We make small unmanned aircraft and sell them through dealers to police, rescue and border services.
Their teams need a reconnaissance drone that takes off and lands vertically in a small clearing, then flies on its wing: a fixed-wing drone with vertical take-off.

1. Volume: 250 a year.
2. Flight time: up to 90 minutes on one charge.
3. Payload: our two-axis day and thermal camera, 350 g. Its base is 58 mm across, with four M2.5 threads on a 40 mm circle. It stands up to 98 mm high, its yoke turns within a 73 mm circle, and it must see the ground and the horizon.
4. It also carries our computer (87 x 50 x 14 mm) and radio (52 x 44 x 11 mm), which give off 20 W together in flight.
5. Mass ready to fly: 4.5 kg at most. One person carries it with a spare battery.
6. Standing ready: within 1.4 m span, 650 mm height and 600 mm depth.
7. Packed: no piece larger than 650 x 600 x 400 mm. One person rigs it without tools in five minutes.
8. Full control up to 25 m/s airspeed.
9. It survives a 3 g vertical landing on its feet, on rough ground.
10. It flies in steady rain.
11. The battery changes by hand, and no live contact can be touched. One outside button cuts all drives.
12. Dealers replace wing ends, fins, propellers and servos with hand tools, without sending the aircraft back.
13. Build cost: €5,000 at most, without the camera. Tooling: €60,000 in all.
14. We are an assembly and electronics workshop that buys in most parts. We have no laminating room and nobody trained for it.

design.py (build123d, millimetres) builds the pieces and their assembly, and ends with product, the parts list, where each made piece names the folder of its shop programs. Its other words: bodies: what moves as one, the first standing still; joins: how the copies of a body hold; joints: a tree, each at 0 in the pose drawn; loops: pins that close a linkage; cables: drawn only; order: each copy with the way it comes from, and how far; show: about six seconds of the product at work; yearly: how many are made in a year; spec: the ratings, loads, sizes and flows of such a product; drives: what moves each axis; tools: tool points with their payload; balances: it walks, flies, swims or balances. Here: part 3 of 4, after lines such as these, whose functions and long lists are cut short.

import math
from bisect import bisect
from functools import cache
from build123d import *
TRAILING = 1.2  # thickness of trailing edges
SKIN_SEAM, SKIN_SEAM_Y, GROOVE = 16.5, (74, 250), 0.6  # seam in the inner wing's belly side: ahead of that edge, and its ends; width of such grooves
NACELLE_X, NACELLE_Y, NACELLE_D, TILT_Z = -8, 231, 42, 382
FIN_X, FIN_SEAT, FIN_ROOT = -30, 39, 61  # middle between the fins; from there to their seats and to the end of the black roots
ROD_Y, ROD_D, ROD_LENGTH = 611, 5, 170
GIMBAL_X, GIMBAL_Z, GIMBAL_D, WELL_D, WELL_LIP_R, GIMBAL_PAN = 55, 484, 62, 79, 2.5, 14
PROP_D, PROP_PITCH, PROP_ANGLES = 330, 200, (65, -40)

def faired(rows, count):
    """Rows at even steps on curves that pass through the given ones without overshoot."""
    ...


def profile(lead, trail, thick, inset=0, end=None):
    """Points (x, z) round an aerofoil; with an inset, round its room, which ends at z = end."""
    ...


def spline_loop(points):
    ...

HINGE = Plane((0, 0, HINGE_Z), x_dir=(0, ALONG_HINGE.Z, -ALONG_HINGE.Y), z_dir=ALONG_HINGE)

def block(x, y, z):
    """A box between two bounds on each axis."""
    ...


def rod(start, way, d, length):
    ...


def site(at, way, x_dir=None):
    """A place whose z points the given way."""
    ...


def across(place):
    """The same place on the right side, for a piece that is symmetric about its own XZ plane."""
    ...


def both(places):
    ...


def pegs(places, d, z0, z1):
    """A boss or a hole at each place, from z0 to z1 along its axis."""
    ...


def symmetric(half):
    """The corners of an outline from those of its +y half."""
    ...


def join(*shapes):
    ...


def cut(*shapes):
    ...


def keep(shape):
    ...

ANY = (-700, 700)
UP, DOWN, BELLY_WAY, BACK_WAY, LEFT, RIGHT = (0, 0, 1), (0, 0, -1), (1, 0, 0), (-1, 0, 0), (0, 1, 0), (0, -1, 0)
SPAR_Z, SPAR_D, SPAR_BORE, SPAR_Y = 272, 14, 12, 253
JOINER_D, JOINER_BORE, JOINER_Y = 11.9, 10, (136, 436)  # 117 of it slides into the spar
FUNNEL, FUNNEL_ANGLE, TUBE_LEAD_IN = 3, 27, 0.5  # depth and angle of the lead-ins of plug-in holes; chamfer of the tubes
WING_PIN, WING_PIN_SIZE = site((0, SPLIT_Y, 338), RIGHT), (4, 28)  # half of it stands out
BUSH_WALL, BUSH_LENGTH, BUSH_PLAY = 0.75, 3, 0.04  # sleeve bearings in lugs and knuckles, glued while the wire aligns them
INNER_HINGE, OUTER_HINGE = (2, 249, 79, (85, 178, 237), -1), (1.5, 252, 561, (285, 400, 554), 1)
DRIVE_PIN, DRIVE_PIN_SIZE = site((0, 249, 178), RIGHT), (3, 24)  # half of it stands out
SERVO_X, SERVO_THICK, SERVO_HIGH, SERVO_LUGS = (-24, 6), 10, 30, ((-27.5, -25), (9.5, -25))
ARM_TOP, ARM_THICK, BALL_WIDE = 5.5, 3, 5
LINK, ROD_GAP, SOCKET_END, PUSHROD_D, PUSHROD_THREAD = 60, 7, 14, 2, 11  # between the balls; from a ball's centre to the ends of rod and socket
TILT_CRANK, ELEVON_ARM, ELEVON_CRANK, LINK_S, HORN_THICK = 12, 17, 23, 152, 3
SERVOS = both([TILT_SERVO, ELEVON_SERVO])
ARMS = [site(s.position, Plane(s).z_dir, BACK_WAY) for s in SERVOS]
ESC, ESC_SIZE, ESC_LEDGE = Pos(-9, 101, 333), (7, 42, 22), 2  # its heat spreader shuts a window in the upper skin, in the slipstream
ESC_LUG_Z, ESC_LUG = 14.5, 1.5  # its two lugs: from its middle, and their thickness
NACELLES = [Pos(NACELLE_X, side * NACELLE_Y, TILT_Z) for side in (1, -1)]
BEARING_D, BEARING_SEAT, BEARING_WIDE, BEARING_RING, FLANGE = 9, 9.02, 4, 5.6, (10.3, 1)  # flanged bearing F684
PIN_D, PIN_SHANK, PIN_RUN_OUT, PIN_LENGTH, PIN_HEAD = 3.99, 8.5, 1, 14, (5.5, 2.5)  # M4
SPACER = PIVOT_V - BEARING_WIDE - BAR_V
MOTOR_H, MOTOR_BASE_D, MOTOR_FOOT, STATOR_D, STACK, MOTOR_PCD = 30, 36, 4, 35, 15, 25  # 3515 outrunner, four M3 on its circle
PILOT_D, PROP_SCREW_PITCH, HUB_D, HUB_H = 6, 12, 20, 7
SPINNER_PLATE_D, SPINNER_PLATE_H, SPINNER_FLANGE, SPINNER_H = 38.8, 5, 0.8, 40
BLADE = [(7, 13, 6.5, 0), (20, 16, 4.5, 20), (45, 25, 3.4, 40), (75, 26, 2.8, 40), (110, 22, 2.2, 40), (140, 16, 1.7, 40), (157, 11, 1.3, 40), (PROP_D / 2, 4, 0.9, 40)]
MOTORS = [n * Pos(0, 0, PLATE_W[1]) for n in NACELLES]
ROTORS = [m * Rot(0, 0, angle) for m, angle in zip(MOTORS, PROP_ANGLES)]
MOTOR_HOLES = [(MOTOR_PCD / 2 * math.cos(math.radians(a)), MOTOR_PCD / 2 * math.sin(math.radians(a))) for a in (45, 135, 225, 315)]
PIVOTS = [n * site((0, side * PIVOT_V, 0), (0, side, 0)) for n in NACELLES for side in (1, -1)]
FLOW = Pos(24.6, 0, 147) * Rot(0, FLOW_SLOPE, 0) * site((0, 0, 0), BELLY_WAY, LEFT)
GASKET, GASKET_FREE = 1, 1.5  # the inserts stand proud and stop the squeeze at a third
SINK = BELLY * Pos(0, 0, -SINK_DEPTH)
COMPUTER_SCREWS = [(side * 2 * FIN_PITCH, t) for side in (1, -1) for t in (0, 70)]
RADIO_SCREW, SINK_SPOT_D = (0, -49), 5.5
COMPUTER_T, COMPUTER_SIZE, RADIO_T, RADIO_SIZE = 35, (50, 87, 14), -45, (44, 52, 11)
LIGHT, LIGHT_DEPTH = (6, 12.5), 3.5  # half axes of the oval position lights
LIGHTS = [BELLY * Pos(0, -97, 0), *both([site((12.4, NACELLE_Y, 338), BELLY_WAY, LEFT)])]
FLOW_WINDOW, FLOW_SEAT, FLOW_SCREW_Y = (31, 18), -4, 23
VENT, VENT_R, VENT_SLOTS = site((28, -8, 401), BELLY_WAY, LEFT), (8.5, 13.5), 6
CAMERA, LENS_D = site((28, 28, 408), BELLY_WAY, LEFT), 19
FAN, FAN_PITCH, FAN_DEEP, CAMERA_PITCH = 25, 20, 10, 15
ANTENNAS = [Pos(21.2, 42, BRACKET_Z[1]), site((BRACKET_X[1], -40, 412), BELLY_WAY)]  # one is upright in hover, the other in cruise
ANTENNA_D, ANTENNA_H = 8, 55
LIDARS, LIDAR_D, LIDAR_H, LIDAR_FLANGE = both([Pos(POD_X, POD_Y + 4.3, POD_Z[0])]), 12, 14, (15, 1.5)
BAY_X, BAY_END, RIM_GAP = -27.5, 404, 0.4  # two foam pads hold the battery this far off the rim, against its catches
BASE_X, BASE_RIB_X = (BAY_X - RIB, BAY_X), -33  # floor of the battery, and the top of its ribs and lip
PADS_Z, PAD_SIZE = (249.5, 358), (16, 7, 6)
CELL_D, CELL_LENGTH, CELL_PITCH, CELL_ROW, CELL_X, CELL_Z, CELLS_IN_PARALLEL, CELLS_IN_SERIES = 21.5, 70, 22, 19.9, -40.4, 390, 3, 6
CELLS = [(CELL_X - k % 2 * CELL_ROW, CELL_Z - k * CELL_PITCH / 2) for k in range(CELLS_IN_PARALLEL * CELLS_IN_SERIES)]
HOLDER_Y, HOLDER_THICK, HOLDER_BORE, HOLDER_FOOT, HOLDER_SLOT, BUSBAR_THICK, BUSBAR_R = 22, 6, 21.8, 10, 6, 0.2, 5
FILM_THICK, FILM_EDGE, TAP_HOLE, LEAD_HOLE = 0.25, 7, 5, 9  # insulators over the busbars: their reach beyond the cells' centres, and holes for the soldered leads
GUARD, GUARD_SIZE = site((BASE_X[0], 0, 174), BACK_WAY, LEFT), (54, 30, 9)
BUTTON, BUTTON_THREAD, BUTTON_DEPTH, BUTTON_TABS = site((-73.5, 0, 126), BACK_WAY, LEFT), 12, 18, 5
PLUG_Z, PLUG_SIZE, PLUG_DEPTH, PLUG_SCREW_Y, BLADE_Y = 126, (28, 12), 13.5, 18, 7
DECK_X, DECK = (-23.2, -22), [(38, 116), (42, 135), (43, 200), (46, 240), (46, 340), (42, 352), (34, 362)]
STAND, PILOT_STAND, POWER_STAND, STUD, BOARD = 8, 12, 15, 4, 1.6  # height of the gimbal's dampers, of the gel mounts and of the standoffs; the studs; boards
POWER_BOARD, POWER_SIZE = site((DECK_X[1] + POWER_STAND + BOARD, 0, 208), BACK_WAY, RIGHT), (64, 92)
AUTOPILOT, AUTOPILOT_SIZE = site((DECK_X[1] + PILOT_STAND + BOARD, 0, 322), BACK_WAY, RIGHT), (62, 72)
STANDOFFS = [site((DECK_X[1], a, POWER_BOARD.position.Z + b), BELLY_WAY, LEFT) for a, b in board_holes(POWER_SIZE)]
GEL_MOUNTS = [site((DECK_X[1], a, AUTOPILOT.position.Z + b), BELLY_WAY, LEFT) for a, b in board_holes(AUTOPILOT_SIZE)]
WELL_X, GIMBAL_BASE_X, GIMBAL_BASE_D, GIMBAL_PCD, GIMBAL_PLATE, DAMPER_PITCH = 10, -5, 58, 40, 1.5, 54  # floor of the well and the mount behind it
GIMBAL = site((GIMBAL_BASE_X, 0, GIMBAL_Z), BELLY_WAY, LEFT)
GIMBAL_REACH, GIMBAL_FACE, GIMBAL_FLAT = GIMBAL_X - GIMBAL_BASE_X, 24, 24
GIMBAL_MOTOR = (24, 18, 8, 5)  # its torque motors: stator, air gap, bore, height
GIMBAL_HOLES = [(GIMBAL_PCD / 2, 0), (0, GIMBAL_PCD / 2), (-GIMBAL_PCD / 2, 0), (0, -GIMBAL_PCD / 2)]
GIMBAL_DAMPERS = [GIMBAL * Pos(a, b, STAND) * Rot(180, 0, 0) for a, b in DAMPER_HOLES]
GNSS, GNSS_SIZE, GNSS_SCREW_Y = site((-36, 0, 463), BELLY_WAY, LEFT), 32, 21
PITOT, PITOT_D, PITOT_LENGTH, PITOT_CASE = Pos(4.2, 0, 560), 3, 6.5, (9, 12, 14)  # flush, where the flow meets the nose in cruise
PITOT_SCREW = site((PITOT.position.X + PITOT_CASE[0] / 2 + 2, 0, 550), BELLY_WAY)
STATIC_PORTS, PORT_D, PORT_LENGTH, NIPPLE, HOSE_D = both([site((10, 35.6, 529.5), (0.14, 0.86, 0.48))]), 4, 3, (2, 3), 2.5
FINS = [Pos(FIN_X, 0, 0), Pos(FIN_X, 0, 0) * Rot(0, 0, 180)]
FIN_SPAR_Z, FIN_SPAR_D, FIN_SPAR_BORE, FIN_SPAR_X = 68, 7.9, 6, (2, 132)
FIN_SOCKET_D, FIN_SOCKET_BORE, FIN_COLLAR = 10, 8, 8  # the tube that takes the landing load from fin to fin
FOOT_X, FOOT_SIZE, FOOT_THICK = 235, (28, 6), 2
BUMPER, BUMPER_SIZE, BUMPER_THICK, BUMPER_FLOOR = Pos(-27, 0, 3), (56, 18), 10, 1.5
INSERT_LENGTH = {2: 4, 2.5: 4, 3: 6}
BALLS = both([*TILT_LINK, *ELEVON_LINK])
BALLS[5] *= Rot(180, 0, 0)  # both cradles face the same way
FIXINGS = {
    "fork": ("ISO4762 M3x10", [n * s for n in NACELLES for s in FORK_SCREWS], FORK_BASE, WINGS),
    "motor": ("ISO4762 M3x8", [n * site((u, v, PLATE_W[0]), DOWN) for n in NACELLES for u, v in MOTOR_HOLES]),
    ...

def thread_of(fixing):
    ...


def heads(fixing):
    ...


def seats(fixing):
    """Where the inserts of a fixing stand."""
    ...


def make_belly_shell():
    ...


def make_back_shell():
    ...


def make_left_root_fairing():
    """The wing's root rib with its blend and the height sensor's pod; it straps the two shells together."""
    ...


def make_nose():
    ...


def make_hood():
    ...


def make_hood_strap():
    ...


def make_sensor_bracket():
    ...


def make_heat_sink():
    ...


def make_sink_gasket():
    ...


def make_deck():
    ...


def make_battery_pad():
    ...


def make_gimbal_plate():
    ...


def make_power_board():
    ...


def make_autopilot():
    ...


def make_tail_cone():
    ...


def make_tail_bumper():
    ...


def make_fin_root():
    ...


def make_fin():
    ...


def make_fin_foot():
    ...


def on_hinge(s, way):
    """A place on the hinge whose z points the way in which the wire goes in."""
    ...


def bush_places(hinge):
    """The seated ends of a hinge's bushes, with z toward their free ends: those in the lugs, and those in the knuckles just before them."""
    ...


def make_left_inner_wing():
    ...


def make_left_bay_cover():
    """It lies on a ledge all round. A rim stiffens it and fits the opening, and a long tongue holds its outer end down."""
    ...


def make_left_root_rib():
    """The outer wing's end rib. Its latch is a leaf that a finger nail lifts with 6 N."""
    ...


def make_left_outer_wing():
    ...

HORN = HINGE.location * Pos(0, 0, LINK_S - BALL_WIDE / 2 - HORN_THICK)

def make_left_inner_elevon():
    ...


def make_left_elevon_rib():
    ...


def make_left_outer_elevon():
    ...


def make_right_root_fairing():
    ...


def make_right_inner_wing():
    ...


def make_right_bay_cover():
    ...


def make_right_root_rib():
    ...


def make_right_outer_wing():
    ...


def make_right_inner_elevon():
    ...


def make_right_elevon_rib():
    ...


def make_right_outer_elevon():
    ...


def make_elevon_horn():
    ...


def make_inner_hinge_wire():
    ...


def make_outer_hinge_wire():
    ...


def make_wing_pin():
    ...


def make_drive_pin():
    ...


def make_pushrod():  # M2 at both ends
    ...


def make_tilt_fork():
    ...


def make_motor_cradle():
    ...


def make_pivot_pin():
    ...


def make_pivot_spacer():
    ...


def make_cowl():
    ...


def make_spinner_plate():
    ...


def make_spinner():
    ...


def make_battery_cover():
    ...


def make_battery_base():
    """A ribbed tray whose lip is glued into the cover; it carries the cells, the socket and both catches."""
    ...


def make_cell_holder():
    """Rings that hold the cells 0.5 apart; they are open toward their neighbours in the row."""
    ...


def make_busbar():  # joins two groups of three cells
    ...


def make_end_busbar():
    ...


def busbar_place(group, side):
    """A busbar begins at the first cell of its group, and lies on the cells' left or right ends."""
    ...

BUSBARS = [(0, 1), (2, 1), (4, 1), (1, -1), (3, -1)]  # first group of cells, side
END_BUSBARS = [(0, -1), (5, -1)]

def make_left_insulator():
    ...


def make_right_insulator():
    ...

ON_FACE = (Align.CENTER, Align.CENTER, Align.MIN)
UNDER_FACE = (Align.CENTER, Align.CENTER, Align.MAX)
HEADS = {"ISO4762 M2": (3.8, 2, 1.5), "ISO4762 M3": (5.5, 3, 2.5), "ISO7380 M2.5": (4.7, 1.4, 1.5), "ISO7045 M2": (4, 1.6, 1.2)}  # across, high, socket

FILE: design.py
@cache
def make_screw(size):
    kind, length = size.split("x")
    d, (wide, high, key) = float(kind.split("M")[-1]), HEADS[kind]
    with BuildPart() as screw:
        with BuildSketch(Plane.XZ):
            with BuildLine():
                Polyline((0, high), (0, -float(length)), (0.38 * d, -float(length)), (d / 2, 0.12 * d - float(length)), (d / 2, 0), (wide / 2, 0))
                if kind.startswith("ISO4762"):
                    Polyline((wide / 2, 0), (wide / 2, 0.9 * high), (0.46 * wide, high), (0, high))
                else:
                    Bezier((wide / 2, 0), (wide / 2, 0.6 * high), (0.22 * wide, high))
                    Line((0.22 * wide, high), (0, high))
            make_face()
        revolve(axis=Axis.Z)
        with BuildSketch(Plane.XY.offset(high)):
            RegularPolygon(key / 2, 6, major_radius=False)
        extrude(amount=-0.55 * high, mode=Mode.SUBTRACT)
    return screw.part


@cache
def make_tube(d, bore, length, align=ON_FACE):
    with BuildPart() as tube:
        Cylinder(d / 2, length, align=align)
        if bore:
            Cylinder(bore / 2, length, align=align, mode=Mode.SUBTRACT)
    return tube.part


def make_spar(d, bore, length, socket=False):
    """A carbon tube whose ends are chamfered: outside, or inside if another slides into it."""
    with BuildPart() as spar:
        add(make_tube(d, bore, length))
        chamfer(spar.edges().filter_by(GeomType.CIRCLE).group_by(SortBy.RADIUS)[0 if socket else -1], TUBE_LEAD_IN)
    return spar.part


def make_bush(d):
    with BuildPart() as bush:
        add(make_tube(d + 2 * BUSH_WALL, d + BUSH_PLAY, BUSH_LENGTH))
        chamfer(bush.edges().filter_by(GeomType.CIRCLE).group_by(SortBy.RADIUS)[0], 0.3)
    return bush.part


def make_insert(d):
    return make_tube(d + 1, d, INSERT_LENGTH[d], UNDER_FACE)


def make_tip_rod():
    with BuildPart() as tip_rod:
        Cylinder(ROD_D / 2, ROD_LENGTH, align=ON_FACE)
        fillet(tip_rod.edges().sort_by(Axis.Z)[0], 1.5)
    return tip_rod.part


def make_motor_base():
    with BuildPart() as base:
        with BuildSketch():  # a rim on four arms; air and the leads pass between them
            Circle(MOTOR_BASE_D / 2)
            Circle(MOTOR_BASE_D / 2 - 1.5, mode=Mode.SUBTRACT)
            for angle in (45, -45):
                Rectangle(MOTOR_BASE_D - 2, 7, rotation=angle)
        extrude(amount=MOTOR_FOOT)
        Cylinder(7, MOTOR_H - 7.5, align=ON_FACE)  # bearing tube
        Hole(3.1)
        with Locations(*MOTOR_HOLES):
            Hole(1.5)
    return base.part


def make_motor_windings():
    with BuildPart() as stator:
        with Locations((0, 0, MOTOR_FOOT + 2 + STACK / 2)):
            Cylinder(STATOR_D / 2, STACK)
            Cylinder(STATOR_D / 2 - 1, STACK + 3)
            Cylinder(7, MOTOR_H, mode=Mode.SUBTRACT)
            with PolarLocations(STATOR_D * 0.42, 12):
                Box(STATOR_D * 0.3, 1.4, MOTOR_H, mode=Mode.SUBTRACT)
    return stator.part


def make_motor_bell():
    with BuildPart() as bell:
        with BuildSketch(Plane.XZ):
            outer, inner, low = NACELLE_D / 2, STATOR_D / 2 + 0.25, MOTOR_FOOT + 0.5
            Polygon((0, 0.5), (3, 0.5), (3, MOTOR_H - 7), (9, MOTOR_H - 7), (9, MOTOR_H - 3), (inner, MOTOR_H - 3), (inner, low), (outer, low), (outer, MOTOR_H - 1.6),
                    (outer - 0.6, MOTOR_H - 1), (9, MOTOR_H - 1), (9, MOTOR_H), (PILOT_D / 2 - 0.02, MOTOR_H), (PILOT_D / 2 - 0.02, MOTOR_H + 10), (0, MOTOR_H + 10), align=None)
        revolve(axis=Axis.Z)
        with Locations((0, 0, MOTOR_H)):
            with GridLocations(PROP_SCREW_PITCH, 0, 2, 1):
                Hole(1.5, 6)
            with PolarLocations(13.5, 6, 30):
                Hole(3.5, 4)  # cooling windows
    return bell.part


def make_propeller(hand):
    """hand 1 turns anticlockwise as seen from the nose."""
    sections = []
    for r, chord, thick, limit in faired(BLADE, 16):
        angle = min(math.degrees(math.atan(PROP_PITCH / (2 * math.pi * r))), limit)
        place = Pos(r, 0, HUB_H / 2) * Rot(hand * angle, 0, 0)
        sections.append(spline_loop([(place * Pos(0, hand * y, z)).position for z, y in profile(0.45 * chord, -0.55 * chord, thick - TRAILING / 3)]))
    blade = Solid.make_loft(sections)
    with BuildPart() as propeller:
        Cylinder(HUB_D / 2 + 0.5, HUB_H, align=ON_FACE)
        join(blade, Rot(0, 0, 180) * blade)
        Hole(PILOT_D / 2, 2 * HUB_H)
        with GridLocations(PROP_SCREW_PITCH, 0, 2, 1):
            Hole(1.6, 2 * HUB_H)
    return propeller.part


def make_case(size, align=ON_FACE, holes=(), depth=5, d=2.5):
    """A unit in a plain case, with tapped holes in the face at z = 0."""
    with BuildPart() as case:
        Box(*size, align=align)
        fillet(case.edges().filter_by(Axis.Z), 2)
        if holes:
            with Locations(*holes):
                Cylinder(d / 2, 2 * depth, mode=Mode.SUBTRACT)
    return case.part


def make_motor_controller():
    with BuildPart() as controller:
        add(make_case(ESC_SIZE, (Align.MIN, Align.CENTER, Align.CENTER)))
        with BuildSketch(Plane.YZ.offset(ESC_SIZE[0])):
            SlotCenterToCenter(2 * ESC_LUG_Z, 6, rotation=90)
            with GridLocations(0, 2 * ESC_LUG_Z, 1, 2):
                Circle(1.1, mode=Mode.SUBTRACT)
        extrude(amount=-ESC_LUG)
    return controller.part


def make_servo_case():
    with BuildPart() as case:
        with Locations((sum(SERVO_X) / 2, 0, 0)):
            Box(SERVO_X[1] - SERVO_X[0], SERVO_THICK, SERVO_HIGH, align=UNDER_FACE)
        fillet(case.edges().filter_by(Axis.Z), 1)
        with BuildSketch(Plane.XZ):
            with Locations((sum(SERVO_X) / 2, SERVO_LUGS[0][1])):
                SlotCenterToCenter(SERVO_LUGS[1][0] - SERVO_LUGS[0][0], 6)
            with Locations(*SERVO_LUGS):
                Circle(1.1, mode=Mode.SUBTRACT)
        extrude(amount=1, both=True)
        Hole(3.05, 3)
    return case.part


def make_servo_output():
    with BuildPart() as output:
        with Locations((0, 0, -3)):
            Cylinder(3, 7, align=ON_FACE)
    return output.part


def make_servo_arm():
    with BuildPart() as arm:
        with Locations((0, 0, ARM_TOP)):
            Cylinder(4.5, ARM_TOP - 0.5, align=UNDER_FACE)
            Cylinder(1.9, 1.2, align=ON_FACE)  # its screw
        with BuildSketch(Plane.XY.offset(ARM_TOP - ARM_THICK)):
            with Locations((ELEVON_ARM / 2, 0)):
                SlotCenterToCenter(ELEVON_ARM, 5)
            with Locations((TILT_CRANK, 0), (ELEVON_ARM, 0)):
                Circle(1, mode=Mode.SUBTRACT)
        extrude(amount=ARM_THICK)
        Cylinder(3, 4, align=ON_FACE, mode=Mode.SUBTRACT)  # 25-tooth spline
    return arm.part


def make_link_socket():
    with BuildPart() as socket:
        Cylinder(3.8, 3)
        add(rod((3, 0, 0), BELLY_WAY, 4, SOCKET_END - 3))
        Sphere(2.43, mode=Mode.SUBTRACT)
        cut(rod((5.5, 0, 0), BELLY_WAY, 2, 10))
    return socket.part


def make_link_ball():
    with BuildPart() as ball:
        Sphere(2.4)
        Cylinder(1.7, BALL_WIDE)
        Hole(1.05)
    return ball.part


def make_standoff():
    return make_nut(2.5, 5, POWER_STAND)


def make_damper(high):
    """An M2.5 stud below, an M2.5 thread above."""
    with BuildPart() as damper:
        Cylinder(4, high, align=ON_FACE)
        Cylinder(1.25, STUD, align=UNDER_FACE)
        with Locations((0, 0, high)):
            Hole(1.25, STUD)
    return damper.part


PAN_MOTOR, TILT_MOTOR = Pos(0, 0, 14), site((GIMBAL_FLAT + 1.5, 0, GIMBAL_REACH), BELLY_WAY)
GIMBAL_WINDOWS = [(0, -4, 33), (9, 20, 13), (-9, 20, 13)]  # thermal and two day cameras: across, outward, diameter
GIMBAL_SEAMS, GIMBAL_CAP_SCREW = (21, 27), (9, 13)  # seams of ball and yoke, across; the recessed screw of each cap, from the tilt axis


def make_gimbal_base():
    with BuildPart() as base:
        Cylinder(GIMBAL_BASE_D / 2, 22, align=ON_FACE)
        with Locations((0, 0, 22)):
            CounterBoreHole(GIMBAL_MOTOR[2] / 2 + 0.03, GIMBAL_MOTOR[0] / 2, 8, 18)  # pan motor, its bearing and slip ring
        with Locations(*GIMBAL_HOLES):
            Cylinder(1.25, 6, align=ON_FACE, mode=Mode.SUBTRACT)
    return base.part


def make_gimbal_yoke():
    gap = GIMBAL_FLAT + 0.5
    with BuildPart() as yoke:
        with BuildSketch(Plane.XY.offset(22.5)):
            Polygon(*symmetric([(28, -17), (35, -10), (35, 10), (28, 17)]), align=None)
        extrude(amount=GIMBAL_REACH - 22.5 + 10)
        with BuildSketch(Plane.YZ):
            Polygon(*symmetric([(18, 0), (18, GIMBAL_REACH - 2), (13, GIMBAL_REACH + 10)]), align=None)
        extrude(amount=40, both=True, mode=Mode.INTERSECT)
        add(Pos(0, 0, GIMBAL_REACH) * Rot(0, 90, 0) * Solid.make_sphere(GIMBAL_D / 2 + 2))  # domed caps over the tilt axis
        cut(block((-gap, gap), ANY, (GIMBAL_REACH - GIMBAL_D / 2 - 3, 200)))
        add(rod((0, 0, 22.5), UP, GIMBAL_D + 2, 10) - (Pos(0, 0, GIMBAL_REACH) * Solid.make_sphere(GIMBAL_D / 2 + 1) & block((-gap, gap), ANY, ANY)))
        add(rod((0, 0, 4), UP, GIMBAL_MOTOR[2], 20))
        core = Pos(0, 0, GIMBAL_REACH) * Rot(0, 90, 0) * Solid.make_sphere(GIMBAL_D / 2 + 1.5) + block(ANY, (-16.5, 16.5), (0, GIMBAL_REACH))
        for side in (1, -1):
            cut(block((side * GIMBAL_SEAMS[1] - GROOVE / 2, side * GIMBAL_SEAMS[1] + GROOVE / 2), (-30, 30), (33, 99)) - core)
            cut(rod((side * (gap + 1.5), GIMBAL_CAP_SCREW[0], GIMBAL_REACH + GIMBAL_CAP_SCREW[1]), (side, 0, 0), 4, 10))
        cut(rod((-gap - 6, 0, GIMBAL_REACH), BELLY_WAY, GIMBAL_MOTOR[2] + 0.06, 2 * gap + 12), *pegs([TILT_MOTOR], GIMBAL_MOTOR[0], -1.5, GIMBAL_MOTOR[3] + 0.3))
    return yoke.part


def make_gimbal_head():
    with BuildPart() as head:
        Sphere(GIMBAL_D / 2, rotation=(0, 90, 0))
        keep(block((-GIMBAL_FLAT, GIMBAL_FLAT), (-40, GIMBAL_FACE), ANY))
        for x in (GIMBAL_SEAMS[0], -GIMBAL_SEAMS[0]):
            cut(block((x - GROOVE / 2, x + GROOVE / 2), ANY, ANY) - rod((x - 1, 0, 0), BELLY_WAY, 2 * math.sqrt((GIMBAL_D / 2 - GROOVE) ** 2 - x ** 2), 2))
        with BuildSketch(Plane.XZ.offset(-GIMBAL_FACE)):
            with Locations((0, GIMBAL_WINDOWS[1][1])):
                RectangleRounded(35, 17, 6)
        extrude(amount=22)
        add(rod((-GIMBAL_FLAT - 6.5, 0, 0), BELLY_WAY, GIMBAL_MOTOR[2], 2 * GIMBAL_FLAT + 13))
        cut(*(rod((x, GIMBAL_FACE - 2.5, z), LEFT, d, 4) for x, z, d in GIMBAL_WINDOWS))
    return head.part


def make_bearing_outer_ring():
    with BuildPart() as ring:
        Cylinder(BEARING_D / 2, BEARING_WIDE, align=UNDER_FACE)
        Cylinder(FLANGE[0] / 2, FLANGE[1], align=UNDER_FACE)
        Hole(BEARING_RING / 2 + 0.05)
        cut(rod((0, 0, -BEARING_WIDE), UP, 7.6, 0.3), rod((0, 0, 0), DOWN, 7.6, 0.3))  # its shields lie back
    return ring.part

def make_fan():
    with BuildPart() as fan:
        with BuildSketch():
            RectangleRounded(FAN, FAN, 2)
            Circle(FAN / 2 - 1.2, mode=Mode.SUBTRACT)
            Circle(7)
            with PolarLocations(9, 7):
                Rectangle(6, 0.8, rotation=25)
            with GridLocations(FAN_PITCH, FAN_PITCH, 2, 2):
                Circle(1.4, mode=Mode.SUBTRACT)
        extrude(amount=FAN_DEEP)
    return fan.part


CAMERA_HOLES = [(side * CAMERA_PITCH / 2, side * CAMERA_PITCH / 2) for side in (1, -1)]
FLOW_HOLES = [(side * FLOW_SCREW_Y, 0) for side in (1, -1)]


def make_camera():
    with BuildPart() as camera:
        add(make_case((20, 20, 6), holes=CAMERA_HOLES, d=2))
        with Locations((0, 0, 6)):
            Cylinder(LENS_D / 2, 8, align=ON_FACE)
        with Locations((0, 0, 14)):
            CounterSinkHole(4, LENS_D / 2 - 2, 1.5, 160)
    return camera.part


def make_flow_sensor():
    with BuildPart() as sensor:
        add(make_case((54, 20, 8), UNDER_FACE, FLOW_HOLES))
        Box(FLOW_WINDOW[0] - 0.6, FLOW_WINDOW[1] - 0.6, 1, align=ON_FACE)
    return sensor.part


def make_height_sensor():
    with BuildPart() as sensor:
        Cylinder(LIDAR_D / 2, LIDAR_H, align=ON_FACE)
        Cylinder(LIDAR_FLANGE[0] / 2, LIDAR_FLANGE[1], align=UNDER_FACE)
        with GridLocations(5.6, 0, 2, 1):
            Cylinder(2.4, 2 * LIDAR_FLANGE[1], mode=Mode.SUBTRACT)
    return sensor.part


def make_light():
    with BuildPart() as light:
        with BuildSketch(Plane.XY.offset(-LIGHT_DEPTH)):
            Ellipse(*LIGHT)
        extrude(amount=LIGHT_DEPTH + 1)
        fillet(light.edges().group_by(Axis.Z)[-1], 1)
    return light.part


def make_gnss():
    with BuildPart() as gnss:
        with BuildSketch():
            RectangleRounded(2 * GNSS_SCREW_Y + 7, GNSS_SIZE, 3)
            with GridLocations(2 * GNSS_SCREW_Y, 0, 2, 1):
                Circle(1.35, mode=Mode.SUBTRACT)
        extrude(amount=BOARD)
        Box(25, 25, 12)  # patch antenna behind, screening can in front
    return gnss.part


PITOT_THREAD = [(PITOT_CASE[0] / 2 - deep, 0, PITOT_SCREW.position.Z - PITOT.position.Z) for deep in (0, 5)]


def make_pitot():
    with BuildPart() as pitot:
        Cylinder(PITOT_D / 2, PITOT_LENGTH, align=UNDER_FACE)
        with Locations((0, 0, -PITOT_LENGTH)):
            Box(*PITOT_CASE, align=UNDER_FACE)
        Hole(0.9, PITOT_LENGTH)
        cut(rod(PITOT_THREAD[0], BACK_WAY, 2, PITOT_THREAD[0][0] - PITOT_THREAD[1][0]))
    return pitot.part


def make_static_port():
    with BuildPart() as port:
        Cylinder(PORT_D / 2, PORT_LENGTH - 1, align=UNDER_FACE)
        Cylinder(NIPPLE[0] / 2, PORT_LENGTH + NIPPLE[1], align=UNDER_FACE)
        Hole(0.5)
    return port.part


def make_button():
    with BuildPart() as button:
        Cylinder(6, BUTTON_THREAD, align=UNDER_FACE)
        Cylinder(5, BUTTON_DEPTH, align=UNDER_FACE)
        Cylinder(7, 1.5, align=ON_FACE)
        Cylinder(4.5, 1.8, align=ON_FACE)
        with Locations((0, 0, -BUTTON_DEPTH)), GridLocations(BUTTON_TABS, 0, 2, 1):
            Box(0.5, 2.2, BUTTON_TABS, align=UNDER_FACE)
    return button.part


def make_nut(d, key, high, align=1):
    with BuildPart() as nut:
        with BuildSketch():
            RegularPolygon(key / 2, 6, major_radius=False)
            Circle(d / 2, mode=Mode.SUBTRACT)
        extrude(amount=align * high)
    return nut.part


def make_connector(plug):
    """The halves of the battery's connector, from their mating face; z points toward the belly. The blades are on the aircraft; the live contacts lie deep in the socket's slots."""
    body, ears = ((RIM_GAP, PLUG_DEPTH), DECK_X[0] - 2 - BAY_X) if plug else ((-12.5, 0), BASE_X[0] - 7 - BAY_X)
    with BuildPart() as half:
        with BuildSketch(Plane.XY.offset(body[0])):
            RectangleRounded(*PLUG_SIZE, 1.5)
        extrude(amount=body[1] - body[0])
        with BuildSketch(Plane.XY.offset(ears)):
            SlotCenterToCenter(2 * PLUG_SCREW_Y, 7)
            with GridLocations(2 * PLUG_SCREW_Y, 0, 2, 1):
                Circle(1.35, mode=Mode.SUBTRACT)
        extrude(amount=2)
        for x, wide, long in ((BLADE_Y, 7, 8), (-BLADE_Y, 7, 8), (0, 3, 4)):  # the short one tells the pack that it is in
            with Locations((x, 0, RIM_GAP)):
                Box(1, wide if plug else wide + 2.5, long if plug else long + 1, align=UNDER_FACE, mode=Mode.ADD if plug else Mode.SUBTRACT)
        if plug:
            chamfer(half.edges().filter_by(Axis.X).filter_by_position(Axis.Z, -10, -1), 1)
    return half.part


# ---------------------------------------------------------------- Places of the copies
HERE = Location()
HINGES = both([HINGE.location])
ROD_PLACES = [site(b.position, Plane(b).x_dir) * Pos(0, 0, ROD_GAP) for b in BALLS[::2]]
HORNS = [HORN, across(HORN) * Pos(0, 0, HORN_THICK) * Rot(180, 0, 0)]
GIMBAL_YOKE = GIMBAL * Rot(0, 0, GIMBAL_PAN)
GIMBAL_HEAD = GIMBAL_YOKE * Pos(0, 0, GIMBAL_REACH)
GIMBAL_MOTORS = [GIMBAL * PAN_MOTOR, GIMBAL_YOKE * TILT_MOTOR]
CONNECTOR = site((BAY_X, 0, PLUG_Z), BELLY_WAY, LEFT)
BAR_Y = CELL_LENGTH / 2 + BUSBAR_THICK
COMPUTER, RADIO = SINK * Pos(0, COMPUTER_T, 0), SINK * Pos(0, RADIO_T, 0)
COMPUTER_HOLES, RADIO_HOLES = [(y, t - COMPUTER_T) for y, t in COMPUTER_SCREWS], [(0, RADIO_SCREW[1] - RADIO_T)]
DECK_NUTS = [*(p * site((0, 0, DECK_X[0] - DECK_X[1]), DOWN) for p in GEL_MOUNTS), *(site((DECK_X[1], p.position.Y, PLUG_Z), BELLY_WAY, UP) for p in heads("plug"))]
WITH_INSERTS = [name for name, fixing in FIXINGS.items() if len(fixing) > 2]


def screws(size):
    return [place * make_screw(size) for fixing in FIXINGS.values() if fixing[0] == size for place in fixing[1]]


def insert_places(d):
    return [place for name in WITH_INSERTS if thread_of(name) == d for place in seats(name)] + GIMBAL_DAMPERS * (d == 2.5)


if __name__ == "__main__":
    fork, cradle, cowl, pin, spinner_plate, spinner = make_tilt_fork(), make_motor_cradle(), make_cowl(), make_pivot_pin(), make_spinner_plate(), make_spinner()
    motor_base, windings, bell = make_motor_base(), make_motor_windings(), make_motor_bell()
    servo, output, arm, socket, ball, pushrod, horn = make_servo_case(), make_servo_output(), make_servo_arm(), make_link_socket(), make_link_ball(), make_pushrod(), make_elevon_horn()
    inner_wire, outer_wire, tip_rod, foot, esc = make_inner_hinge_wire(), make_outer_hinge_wire(), make_tip_rod(), make_fin_foot(), make_motor_controller()
    holder, long_bar, end_bar, damper, standoff, light, lidar = make_cell_holder(), make_busbar(), make_end_busbar(), make_damper(STAND), make_standoff(), make_light(), make_height_sensor()
    wing_pin, drive_pin, lock_nut, deck_nut, pad = make_wing_pin(), make_drive_pin(), make_nut(2, 4, 1.6), make_nut(2.5, 5, 2), make_battery_pad()
    inner_bush, outer_bush, gel_mount, static_port, outer_ring = make_bush(INNER_HINGE[0]), make_bush(OUTER_HINGE[0]), make_damper(PILOT_STAND), make_static_port(), make_bearing_outer_ring()
    assembly = Compound(children=[
        HERE * make_belly_shell(),  # Belly shell-1
        HERE * make_back_shell(),  # Back shell-1
        HERE * make_left_root_fairing(),  # Left root fairing-1
        HERE * make_right_root_fairing(),  # Right root fairing-1
        HERE * make_nose(),  # Nose-1
        HERE * make_hood(),  # Hood-1
        HERE * make_hood_strap(),  # Hood strap-1
        HERE * make_tail_cone(),  # Tail cone-1
        BUMPER * make_tail_bumper(),  # Tail bumper-1
        FINS[0] * make_fin_root(),  # Belly fin root-1
        FINS[1] * make_fin_root(),  # Back fin root-1
        *[place * make_fin() for place in FINS],  # Fin
        *[place * Pos(FOOT_X, 0, 0) * foot for place in FINS],  # Fin foot
        *[place * site((FIN_SPAR_X[0], 0, FIN_SPAR_Z), BELLY_WAY) * make_spar(FIN_SPAR_D, FIN_SPAR_BORE, FIN_SPAR_X[1] - FIN_SPAR_X[0]) for place in FINS],  # Fin spar
        site((FIN_X - FIN_SEAT + 1, 0, FIN_SPAR_Z), BELLY_WAY) * make_spar(FIN_SOCKET_D, FIN_SOCKET_BORE, 2 * FIN_SEAT - 2, socket=True),  # Fin socket-1
        site((0, -SPAR_Y, SPAR_Z), LEFT) * make_spar(SPAR_D, SPAR_BORE, 2 * SPAR_Y, socket=True),  # Centre spar-1
        HERE * make_left_inner_wing(),  # Left inner wing-1
        HERE * make_right_inner_wing(),  # Right inner wing-1
        HERE * make_left_bay_cover(),  # Left bay cover-1
        HERE * make_right_bay_cover(),  # Right bay cover-1
        HERE * make_left_root_rib(),  # Left root rib-1
        HERE * make_right_root_rib(),  # Right root rib-1
        HERE * make_left_outer_wing(),  # Left outer wing-1
        HERE * make_right_outer_wing(),  # Right outer wing-1
        *[place * make_spar(JOINER_D, JOINER_BORE, JOINER_Y[1] - JOINER_Y[0]) for place in both([site((0, JOINER_Y[0], SPAR_Z), LEFT)])],  # Wing joiner
        *[place * wing_pin for place in both([WING_PIN])],  # Wing pin
        *[place * tip_rod for place in both([Pos(0, ROD_Y, 0)])],  # Tip rod
        HERE * make_left_inner_elevon(),  # Left inner elevon-1
        HERE * make_right_inner_elevon(),  # Right inner elevon-1
        HERE * make_left_elevon_rib(),  # Left elevon rib-1
        HERE * make_right_elevon_rib(),  # Right elevon rib-1
        HERE * make_left_outer_elevon(),  # Left outer elevon-1
        HERE * make_right_outer_elevon(),  # Right outer elevon-1
        *[place * drive_pin for place in both([DRIVE_PIN])],  # Drive pin
        *[place * inner_wire for place in both([on_hinge(INNER_HINGE[1], INNER_HINGE[-1])])],  # Inner hinge wire
        *[place * outer_wire for place in both([on_hinge(OUTER_HINGE[1], OUTER_HINGE[-1])])],  # Outer hinge wire
        *[place * inner_bush for place in both(sum(bush_places(INNER_HINGE), []))],  # Inner hinge bush
        *[place * outer_bush for place in both(sum(bush_places(OUTER_HINGE), []))],  # Outer hinge bush
        *[place * horn for place in HORNS],  # Elevon horn
        *[place * servo for place in SERVOS],  # Servo
        *[place * output for place in SERVOS],  # Servo output
        *[place * arm for place in ARMS],  # Servo arm
        *[place * pushrod for place in ROD_PLACES],  # Pushrod
        *[site(place.position, Plane(place).x_dir) * Pos(0, 0, SOCKET_END) * lock_nut for place in BALLS],  # Lock nut
        *[place * socket for place in BALLS],  # Link socket
        *[place * ball for place in BALLS],  # Link ball
        *[place * esc for place in both([ESC])],  # Motor controller
        *[place * fork for place in NACELLES],  # Tilt fork
        *[place * outer_ring for place in PIVOTS],  # Bearing outer ring
        *[place * make_tube(BEARING_RING, 4, BEARING_WIDE, UNDER_FACE) for place in PIVOTS],  # Bearing inner ring
        *[place * Pos(0, 0, -BEARING_WIDE - SPACER) * make_pivot_spacer() for place in PIVOTS],  # Pivot spacer
        *[place * pin for place in PIVOTS],  # Pivot pin
        *[place * cradle for place in NACELLES],  # Motor cradle
        *[place * cowl for place in NACELLES],  # Cowl
        *[place * motor_base for place in MOTORS],  # Motor base
        *[place * windings for place in MOTORS],  # Motor windings
        *[place * bell for place in ROTORS],  # Motor bell
        *[place * Pos(0, 0, MOTOR_H) * spinner_plate for place in ROTORS],  # Spinner plate
        ROTORS[0] * Pos(0, 0, MOTOR_H + SPINNER_PLATE_H) * make_propeller(-1),  # Left propeller-1
        ROTORS[1] * Pos(0, 0, MOTOR_H + SPINNER_PLATE_H) * make_propeller(1),  # Right propeller-1
        *[place * Pos(0, 0, MOTOR_H) * spinner for place in ROTORS],  # Spinner
        SINK * Pos(0, 0, -GASKET) * make_sink_gasket(),  # Sink gasket-1
        SINK * make_heat_sink(),  # Heat sink-1
        COMPUTER * make_case(COMPUTER_SIZE, UNDER_FACE, COMPUTER_HOLES),  # Computer-1
        RADIO * make_case(RADIO_SIZE, UNDER_FACE, RADIO_HOLES),  # Radio-1
        HERE * make_sensor_bracket(),  # Sensor bracket-1
        VENT * make_fan(),  # Fan-1
        CAMERA * make_camera(),  # Belly camera-1
        FLOW * Pos(0, 0, FLOW_SEAT) * make_flow_sensor(),  # Flow sensor-1
        *[place * lidar for place in LIDARS],  # Height sensor
        *[place * light for place in LIGHTS],  # Position light
        *[place * make_tube(ANTENNA_D, 0, ANTENNA_H, UNDER_FACE) for place in ANTENNAS],  # Antenna
        GNSS * make_gnss(),  # Satellite receiver-1
        PITOT * make_pitot(),  # Pitot-1
        *[place * static_port for place in STATIC_PORTS],  # Static port
        site((DECK_X[0], 0, 0), BELLY_WAY, LEFT) * make_deck(),  # Deck-1
        *[place * standoff for place in STANDOFFS],  # Standoff
        *[place * deck_nut for place in DECK_NUTS],  # Deck nut
        *[site((DECK_X[0], 0, z), BACK_WAY, LEFT) * pad for z in PADS_Z],  # Battery pad
        *[place * gel_mount for place in GEL_MOUNTS],  # Gel mount
        *[place * damper for place in GIMBAL_DAMPERS],  # Damper
        POWER_BOARD * make_power_board(),  # Power board-1
        AUTOPILOT * make_autopilot(),  # Autopilot-1
        CONNECTOR * make_connector(True),  # Battery plug-1
        GIMBAL * Pos(0, 0, -GIMBAL_PLATE) * make_gimbal_plate(),  # Gimbal plate-1
        GIMBAL * make_gimbal_base(),  # Gimbal base-1
        GIMBAL_YOKE * make_gimbal_yoke(),  # Gimbal yoke-1
        *[place * make_tube(GIMBAL_MOTOR[0], GIMBAL_MOTOR[1] + 0.5, GIMBAL_MOTOR[3]) for place in GIMBAL_MOTORS],  # Gimbal stator
        *[place * make_tube(*GIMBAL_MOTOR[1:]) for place in GIMBAL_MOTORS],  # Gimbal rotor
        GIMBAL_HEAD * make_gimbal_head(),  # Gimbal head-1
        *[GIMBAL_HEAD * site((x, GIMBAL_FACE - 2.5, z), LEFT) * make_tube(d, 0, 2) for x, z, d in GIMBAL_WINDOWS[:1]],  # Thermal window
        *[GIMBAL_HEAD * site((x, GIMBAL_FACE - 2.5, z), LEFT) * make_tube(d, 0, 2) for x, z, d in GIMBAL_WINDOWS[1:]],  # Day window
        HERE * make_battery_cover(),  # Battery cover-1
        HERE * make_battery_base(),  # Battery base-1
        *[site((0, y, 0), RIGHT, BELLY_WAY) * holder for y in (HOLDER_Y + HOLDER_THICK, -HOLDER_Y)],  # Cell holder
        *[site((x, side * CELL_LENGTH / 2, z), (0, -side, 0)) * make_tube(CELL_D, 0, CELL_LENGTH) for k, (x, z) in enumerate(CELLS) for side in [(-1) ** (k // CELLS_IN_PARALLEL)]],  # Cell
        *[busbar_place(*where) * long_bar for where in BUSBARS],  # Busbar
        *[busbar_place(*where) * end_bar for where in END_BUSBARS],  # End busbar
        site((0, BAR_Y + FILM_THICK, 0), RIGHT, BELLY_WAY) * make_left_insulator(),  # Left insulator-1
        site((0, -BAR_Y, 0), RIGHT, BELLY_WAY) * make_right_insulator(),  # Right insulator-1
        GUARD * make_case(GUARD_SIZE),  # Battery protection-1
        CONNECTOR * make_connector(False),  # Battery socket-1
        BUTTON * make_button(),  # Power button-1
        BUTTON * Pos(0, 0, -2) * make_nut(12, 14, 3, -1),  # Button nut-1
        *screws("ISO4762 M2x6"),  # Cap screw M2x6
        *screws("ISO4762 M2x8"),  # Cap screw M2x8
        *screws("ISO4762 M2x14"),  # Cap screw M2x14
        *screws("ISO4762 M3x8"),  # Cap screw M3x8
        *screws("ISO4762 M3x10"),  # Cap screw M3x10
        *screws("ISO4762 M3x16"),  # Cap screw M3x16
        *screws("ISO7045 M2x5"),  # Pan screw M2x5
        *screws("ISO7380 M2.5x5"),  # Button screw M2.5x5
        *screws("ISO7380 M2.5x6"),  # Button screw M2.5x6
        *screws("ISO7380 M2.5x8"),  # Button screw M2.5x8
        *screws("ISO7380 M2.5x10"),  # Button screw M2.5x10
        *[place * make_insert(2) for place in insert_places(2)],  # Insert M2
        *[place * make_insert(2.5) for place in insert_places(2.5)],  # Insert M2.5
        *[place * make_insert(3) for place in insert_places(3)],  # Insert M3
    ])


# ---------------------------------------------------------------- Product
GREY, BLACK = "#c4c6d0 paint", "#1c1c1f plastic"
SIDES = (("left", "Left", 1), ("right", "Right", -1))
SCREW_KINDS = {"ISO4762": "Cap screw", "ISO7045": "Pan screw", "ISO7380": "Button screw"}
SERVO = "wing servo 30 x 10 x 30, sealed, steel gears 300:1, contactless sensor, 7.4 V 1.5 A, 1.1 N m, with arm"
MOTOR = "brushless outrunner motor 3515, 500 KV, 700 W, 6S"
CAMERA_GIMBAL = "two-axis camera gimbal 64 mm, day and thermal, two direct-drive torque motors, slip ring, 12 V 8 W"
BALL_LINK = "ball link M2 with 4.8 ball"
BEARING = "flanged ball bearing F684 ZZ, 4 x 9 x 4"
BUTTON_UNIT = "panel push button 12 mm, latching, flush, 2 A, with nut"


def copies(name, *numbers):
    return [f"{name}-{n}" for n in numbers]


def screw_name(size):
    return f"{SCREW_KINDS[size.split()[0]]} {size.split()[1]}"


def numbered(fixing, name, same, places):
    """Name and place of each copy of a fixing; copies are counted through all fixings that use the same part."""
    earlier = list(FIXINGS)[:list(FIXINGS).index(fixing)]
    first = sum(len(heads(other)) for other in earlier if same(other))
    return [(f"{name}-{first + k + 1}", place) for k, place in enumerate(places)]


def screws_of(fixing, side=0):
    size = FIXINGS[fixing][0]
    return [c for c in numbered(fixing, screw_name(size), lambda other: FIXINGS[other][0] == size, heads(fixing)) if side * c[1].position.Y >= 0]


def inserts_of(fixing, side=0):
    d = thread_of(fixing)
    return [c for c in numbered(fixing, f"Insert M{d:g}", lambda other: other in WITH_INSERTS and thread_of(other) == d, seats(fixing)) if side * c[1].position.Y >= 0]


DAMPER_INSERTS = [(f"Insert M2.5-{len(insert_places(2.5)) - 3 + k}", place) for k, place in enumerate(GIMBAL_DAMPERS)]


def names(placed):
    return [name for name, _ in placed]


def xyz(vector):
    return [round(v, 4) for v in Vector(vector)]


def axis(place, sign=1):
    return xyz(Plane(place).z_dir * sign)


def put(what, way=None, travel=30):
    step = {"put": [what] if isinstance(what, str) else list(what)}
    return step | {"from": xyz(way), "travel": travel} if way else step


def along_axes(placed, travel=18):
    """Steps that put screws or inserts in along their own axes."""
    ways = {}
    for name, place in placed:
        ways.setdefault(tuple(axis(place)), []).append(name)
    return [put(group, way, travel) for way, group in ways.items()]


def group(name, steps, way, travel):
    return [{"group": name, "steps": steps}, put("@" + name, way, travel)]


def printed(name, finish=GREY):
    return {name: {"folder": name.lower().replace(" ", "_"), "material": "PA12", "finish": finish}}


def made(name, material, finish, **more):
    return {name: {"folder": name.lower().replace(" ", "_"), "material": material, "finish": finish, **more}}


def bought(name, sold_as, material, finish, grams, threads=()):
    return {name: {"bought": sold_as, "material": material, "finish": finish, "grams": grams} | ({"threads": list(threads)} if threads else {})}


def thread(d, start, end, male=False):
    return {"male": male, "d": d, "pitch": {2: 0.4, 2.5: 0.45, 3: 0.5, 4: 0.7, 12: 0.75}[d], "from": xyz(start), "to": xyz(end)}


def threads_at(holes, d, z0, z1):
    return [thread(d, (a, b, z0), (a, b, z1)) for a, b in holes]


PIECES = {}
for entry in (
    made("Belly shell", "PC-ABS", GREY),
    made("Back shell", "PC-ABS", GREY),
    made("Battery cover", "PC-ABS V0", BLACK),
    *map(printed, ("Nose", "Hood", "Tail cone", "Fin")),
    *(printed(f"{side} {name}") for _, side, _ in SIDES for name in ("root fairing", "inner wing", "bay cover", "outer wing", "inner elevon", "outer elevon")),
    *(printed(f"{side} {name}", BLACK) for _, side, _ in SIDES for name in ("root rib", "elevon rib")),
    *(printed(name, BLACK) for name in ("Hood strap", "Cowl", "Spinner", "Sensor bracket", "Battery base", "Cell holder")),
    {name: printed("Fin root", finish)["Fin root"] for name, finish in (("Belly fin root", "#1c1c1f paint"), ("Back fin root", GREY))},
    made("Tilt fork", "aluminium 6061-T6", "black anodised"),
    made("Motor cradle", "aluminium 6061-T6", "black anodised"),
    made("Spinner plate", "aluminium 6061-T6", "black anodised"),
    made("Heat sink", "aluminium 6063-T6", "#6b6e76 anodised"),
    made("Pivot pin", "stainless steel 303", "stainless steel", threads=[thread(4, (0, 0, -PIN_SHANK - PIN_RUN_OUT), (0, 0, -PIN_LENGTH), True)]),
    *(made(name, "stainless steel 303", "stainless steel") for name in ("Pivot spacer", "Wing pin", "Drive pin")),
    made("Pushrod", "stainless steel 304", "stainless steel"),
    *(made(name, "stainless spring steel 301", "stainless steel") for name in ("Inner hinge wire", "Outer hinge wire")),
    *(made(name, "aluminium 5052-H32", "aluminium") for name in ("Deck", "Gimbal plate", "Elevon horn")),
    *(made(name, "copper", "copper") for name in ("Busbar", "End busbar")),
    *(made(name, "PET", "#e8e4d4 plastic") for name in ("Left insulator", "Right insulator")),
    made("Fin foot", "rubber EPDM", "grey rubber"),
    *(made(name, "foam", "black rubber") for name in ("Sink gasket", "Battery pad", "Tail bumper")),  # closed-cell EPDM
    *(made(name, "FR4", "green") for name in ("Power board", "Autopilot")),
    bought("Centre spar", "carbon fibre tube 14 x 12 x 506, bore chamfered", "carbon fibre", "black plastic", 32),
    bought("Wing joiner", "carbon fibre tube 12 x 10 x 300, ground to slide, chamfered", "carbon fibre", "black plastic", 15),
    bought("Fin spar", "carbon fibre tube 8 x 6 x 130, ground to slide, chamfered", "carbon fibre", "black plastic", 4.2),
    bought("Fin socket", "carbon fibre tube 10 x 8 x 76, bore chamfered", "carbon fibre", "black plastic", 3.3),
    bought("Tip rod", "glass fibre rod 5 x 170", "glass fibre", "#e4e4e8 plastic", 6.5),
    bought("Motor base", MOTOR, "aluminium 7075", "black anodised", 22, threads_at(MOTOR_HOLES, 3, 0, MOTOR_FOOT)),
    bought("Motor windings", MOTOR, "copper on silicon steel", "copper", 68),
    bought("Motor bell", MOTOR, "aluminium and steel", "black anodised", 62, threads_at([(side * PROP_SCREW_PITCH / 2, 0) for side in (1, -1)], 3, MOTOR_H, MOTOR_H - 6)),
    bought("Left propeller", "carbon propeller 13 x 8 CW", "carbon fibre", "#26282e plastic", 20),
    bought("Right propeller", "carbon propeller 13 x 8 CCW", "carbon fibre", "#26282e plastic", 20),
    bought("Motor controller", "brushless speed controller 6S 25 V 45 A, current limit set to 34 A, coated, with heat spreader, lugs and keyed plugs", "aluminium and FR4", "dark grey anodised", 22),
    bought("Servo", SERVO, "aluminium", "black anodised", 22),
    bought("Servo output", SERVO, "steel", "steel", 1.5),
    bought("Servo arm", SERVO, "aluminium", "red anodised", 1.4, threads_at([(TILT_CRANK, 0), (ELEVON_ARM, 0)], 2, ARM_TOP, ARM_TOP - ARM_THICK)),
    bought("Link socket", BALL_LINK, "PA6", "black plastic", 0.3, [thread(2, (SOCKET_END, 0, 0), (5.5, 0, 0))]),
    bought("Link ball", BALL_LINK, "brass", "brass", 0.4),
    bought("Gimbal base", CAMERA_GIMBAL, "aluminium", "#596070 paint", 85, threads_at(GIMBAL_HOLES, 2.5, 0, 6)),
    bought("Gimbal yoke", CAMERA_GIMBAL, "aluminium", "#d0d0da paint", 60),
    bought("Gimbal stator", CAMERA_GIMBAL, "copper on silicon steel", "copper", 6),
    bought("Gimbal rotor", CAMERA_GIMBAL, "steel and magnets", "steel", 7),
    bought("Gimbal head", CAMERA_GIMBAL, "aluminium", "#d0d0da paint", 169),
    bought("Thermal window", CAMERA_GIMBAL, "germanium", "chrome", 8.5),
    bought("Day window", CAMERA_GIMBAL, "glass", "#14182a plastic", 0.7),
    bought("Computer", "single-board computer, module 70 x 45 on a carrier board, 12 V 15 W", "aluminium and FR4", "dark grey anodised", 85, threads_at(COMPUTER_HOLES, 2.5, 0, -5)),
    bought("Radio", "mesh radio module, circuit board in a can, 2.4 GHz, 12 V 5 W", "aluminium and FR4", "aluminium", 36, threads_at(RADIO_HOLES, 2.5, 0, -5)),
    bought("Fan", "axial fan 25 x 25 x 10, 5 V 0.6 W", "PBT", "black plastic", 8),
    bought("Belly camera", "navigation camera module 20 x 20, 5 V", "aluminium", "black anodised", 11, threads_at(CAMERA_HOLES, 2, 0, 5)),
    bought("Flow sensor", "optical flow sensor with window, 5 V", "PC", "#80838c plastic", 9, threads_at(FLOW_HOLES, 2.5, 0, -5)),
    bought("Height sensor", "laser height sensor 12 x 14, 5 V", "PC", "#38342f plastic", 3),
    bought("Position light", "infrared position light, oval 25 x 12, 5 V with driver", "PC", "black plastic", 1.5),
    bought("Antenna", "dipole antenna 2.4 GHz, 8 x 55", "ABS", "black plastic", 4),
    bought("Satellite receiver", "satellite receiver with patch antenna and compass, 5 V", "FR4", "#b9a98c plastic", 19),
    bought("Pitot", "pitot tube 3 mm with differential pressure sensor, 5 V", "aluminium", "dark grey anodised", 2.5, [thread(2, *PITOT_THREAD)]),
    bought("Static port", "flush static port 4 mm with hose nipple", "aluminium", "aluminium", 0.1),
    bought("Standoff", "hexagon standoff M2.5 x 15, female-female", "aluminium", "aluminium", 0.7, [thread(2.5, (0, 0, z), (0, 0, POWER_STAND / 2)) for z in (0, POWER_STAND)]),
    bought("Damper", "vibration mount 8 x 8 M2.5, stud and tapped hole", "steel and silicone", "#3a5fa8 plastic", 1,
           [thread(2.5, (0, 0, 0), (0, 0, -STUD), True), thread(2.5, (0, 0, STAND), (0, 0, STAND - STUD))]),
    bought("Gel mount", "gel vibration mount 8 x 12 M2.5, stud and tapped hole, 1 N/mm", "steel and silicone gel", "#d9b44a plastic", 1,
           [thread(2.5, (0, 0, 0), (0, 0, -STUD), True), thread(2.5, (0, 0, PILOT_STAND), (0, 0, PILOT_STAND - STUD))]),
    bought("Cell", "lithium-ion cell 21700, flat top for welding, sleeved, with insulating ring, 3.6 V 5 Ah 25 A", "steel", "#4f8f7b plastic", 69),
    bought("Battery protection", "battery protection board 6S 100 A, coated, with thermistor, fuse, balancer, presence input and main switch", "FR4", "green plastic", 28),
    bought("Battery plug", "blade connector plug, 2 poles of 100 A and a presence blade, keyed", "PA6", "black plastic", 7),
    bought("Battery socket", "blade connector socket, 2 poles of 100 A and a presence contact, touch-proof, contacts floating 0.8", "PA6", "black plastic", 9),
    bought("Power button", BUTTON_UNIT, "stainless steel 304", "stainless steel", 5.8, [thread(12, (0, 0, 0), (0, 0, -BUTTON_THREAD), True)]),
    bought("Button nut", BUTTON_UNIT, "brass", "nickel", 1.1, [thread(12, (0, 0, 0), (0, 0, -3))]),
    bought("Bearing outer ring", BEARING, "bearing steel", "steel", 0.8),
    bought("Bearing inner ring", BEARING, "bearing steel", "steel", 0.3),
    bought("Inner hinge bush", "dry-running polyamide sleeve bearing 2 x 3.5 x 3", "PA6", "#55585e plastic", 0.03),
    bought("Outer hinge bush", "dry-running polyamide sleeve bearing 1.5 x 3 x 3", "PA6", "#55585e plastic", 0.02),
    {"Lock nut": {"bought": "ISO4032 M2"}, "Deck nut": {"bought": "ISO4032 M2.5"}},
    {screw_name(fixing[0]): {"bought": fixing[0]} for fixing in FIXINGS.values()},
    {f"Insert M{d:g}": {"bought": f"INSERT M{d:g}x{length}"} for d, length in INSERT_LENGTH.items()},
):
    PIECES |= entry

BODIES = {"frame": ["Belly shell-1"], "gimbal yoke": ["Gimbal yoke-1", "Gimbal rotor-1", "Gimbal stator-2"],
          "gimbal head": ["Gimbal head-1", "Gimbal rotor-2", "Thermal window-1", "Day window-1", "Day window-2"]}
JOINTS = [{"name": "gimbal pan", "type": "hinge", "on": "frame", "moves": "gimbal yoke", "at": xyz(GIMBAL.position), "axis": BELLY_WAY},
          {"name": "gimbal tilt", "type": "hinge", "on": "gimbal yoke", "moves": "gimbal head", "at": xyz(GIMBAL_HEAD.position), "axis": xyz(Plane(GIMBAL_HEAD).x_dir), "range": [-20, 110]}]
DRIVES = [{"joint": "gimbal pan", "by": ["Gimbal stator-1", "Gimbal rotor-1"], "rated": 0.03, "peak": 0.08, "speed": 120},
          {"joint": "gimbal tilt", "by": ["Gimbal stator-2", "Gimbal rotor-2"], "rated": 0.03, "peak": 0.08, "speed": 120}]
LOOPS = []
JOINS = [[name, FIXINGS[fixing][3][-(place.position.Y < 0)], "press"] for fixing in WITH_INSERTS for name, place in inserts_of(fixing)]
JOINS += [[name, "Nose-1", "press"] for name in names(DAMPER_INSERTS)]
JOINS += [[name, shell, "glue"] for name in ("Tail cone-1", "Left root fairing-1", "Right root fairing-1") for shell in ("Belly shell-1", "Back shell-1")]
JOINS += [[name, "Belly shell-1", "glue"] for name in ("Back shell-1", "Nose-1", "Position light-1")] + [[name, "Tail cone-1", "glue"] for name in ("Fin socket-1", "Tail bumper-1")]
JOINS += [[name, "Battery base-1", "glue"] for name in ("Battery cover-1", "Battery protection-1")] + [["Battery base-1", "Back shell-1", "snap"]]
JOINS += [[f"Cell-{k + 1}", f"Cell holder-{n}", "glue"] for k in range(len(CELLS)) for n in (1, 2)]
JOINS += [[f"{name}-{n + 1}", f"Cell-{first * CELLS_IN_PARALLEL + k + 1}", "weld"] for name, bars, groups in (("Busbar", BUSBARS, 2), ("End busbar", END_BUSBARS, 1))
          for n, (first, _) in enumerate(bars) for k in range(groups * CELLS_IN_PARALLEL)]

WING_STEPS, COVER_STEPS, PLUG_IN_STEPS, PROPELLER_STEPS = [], [], [], []
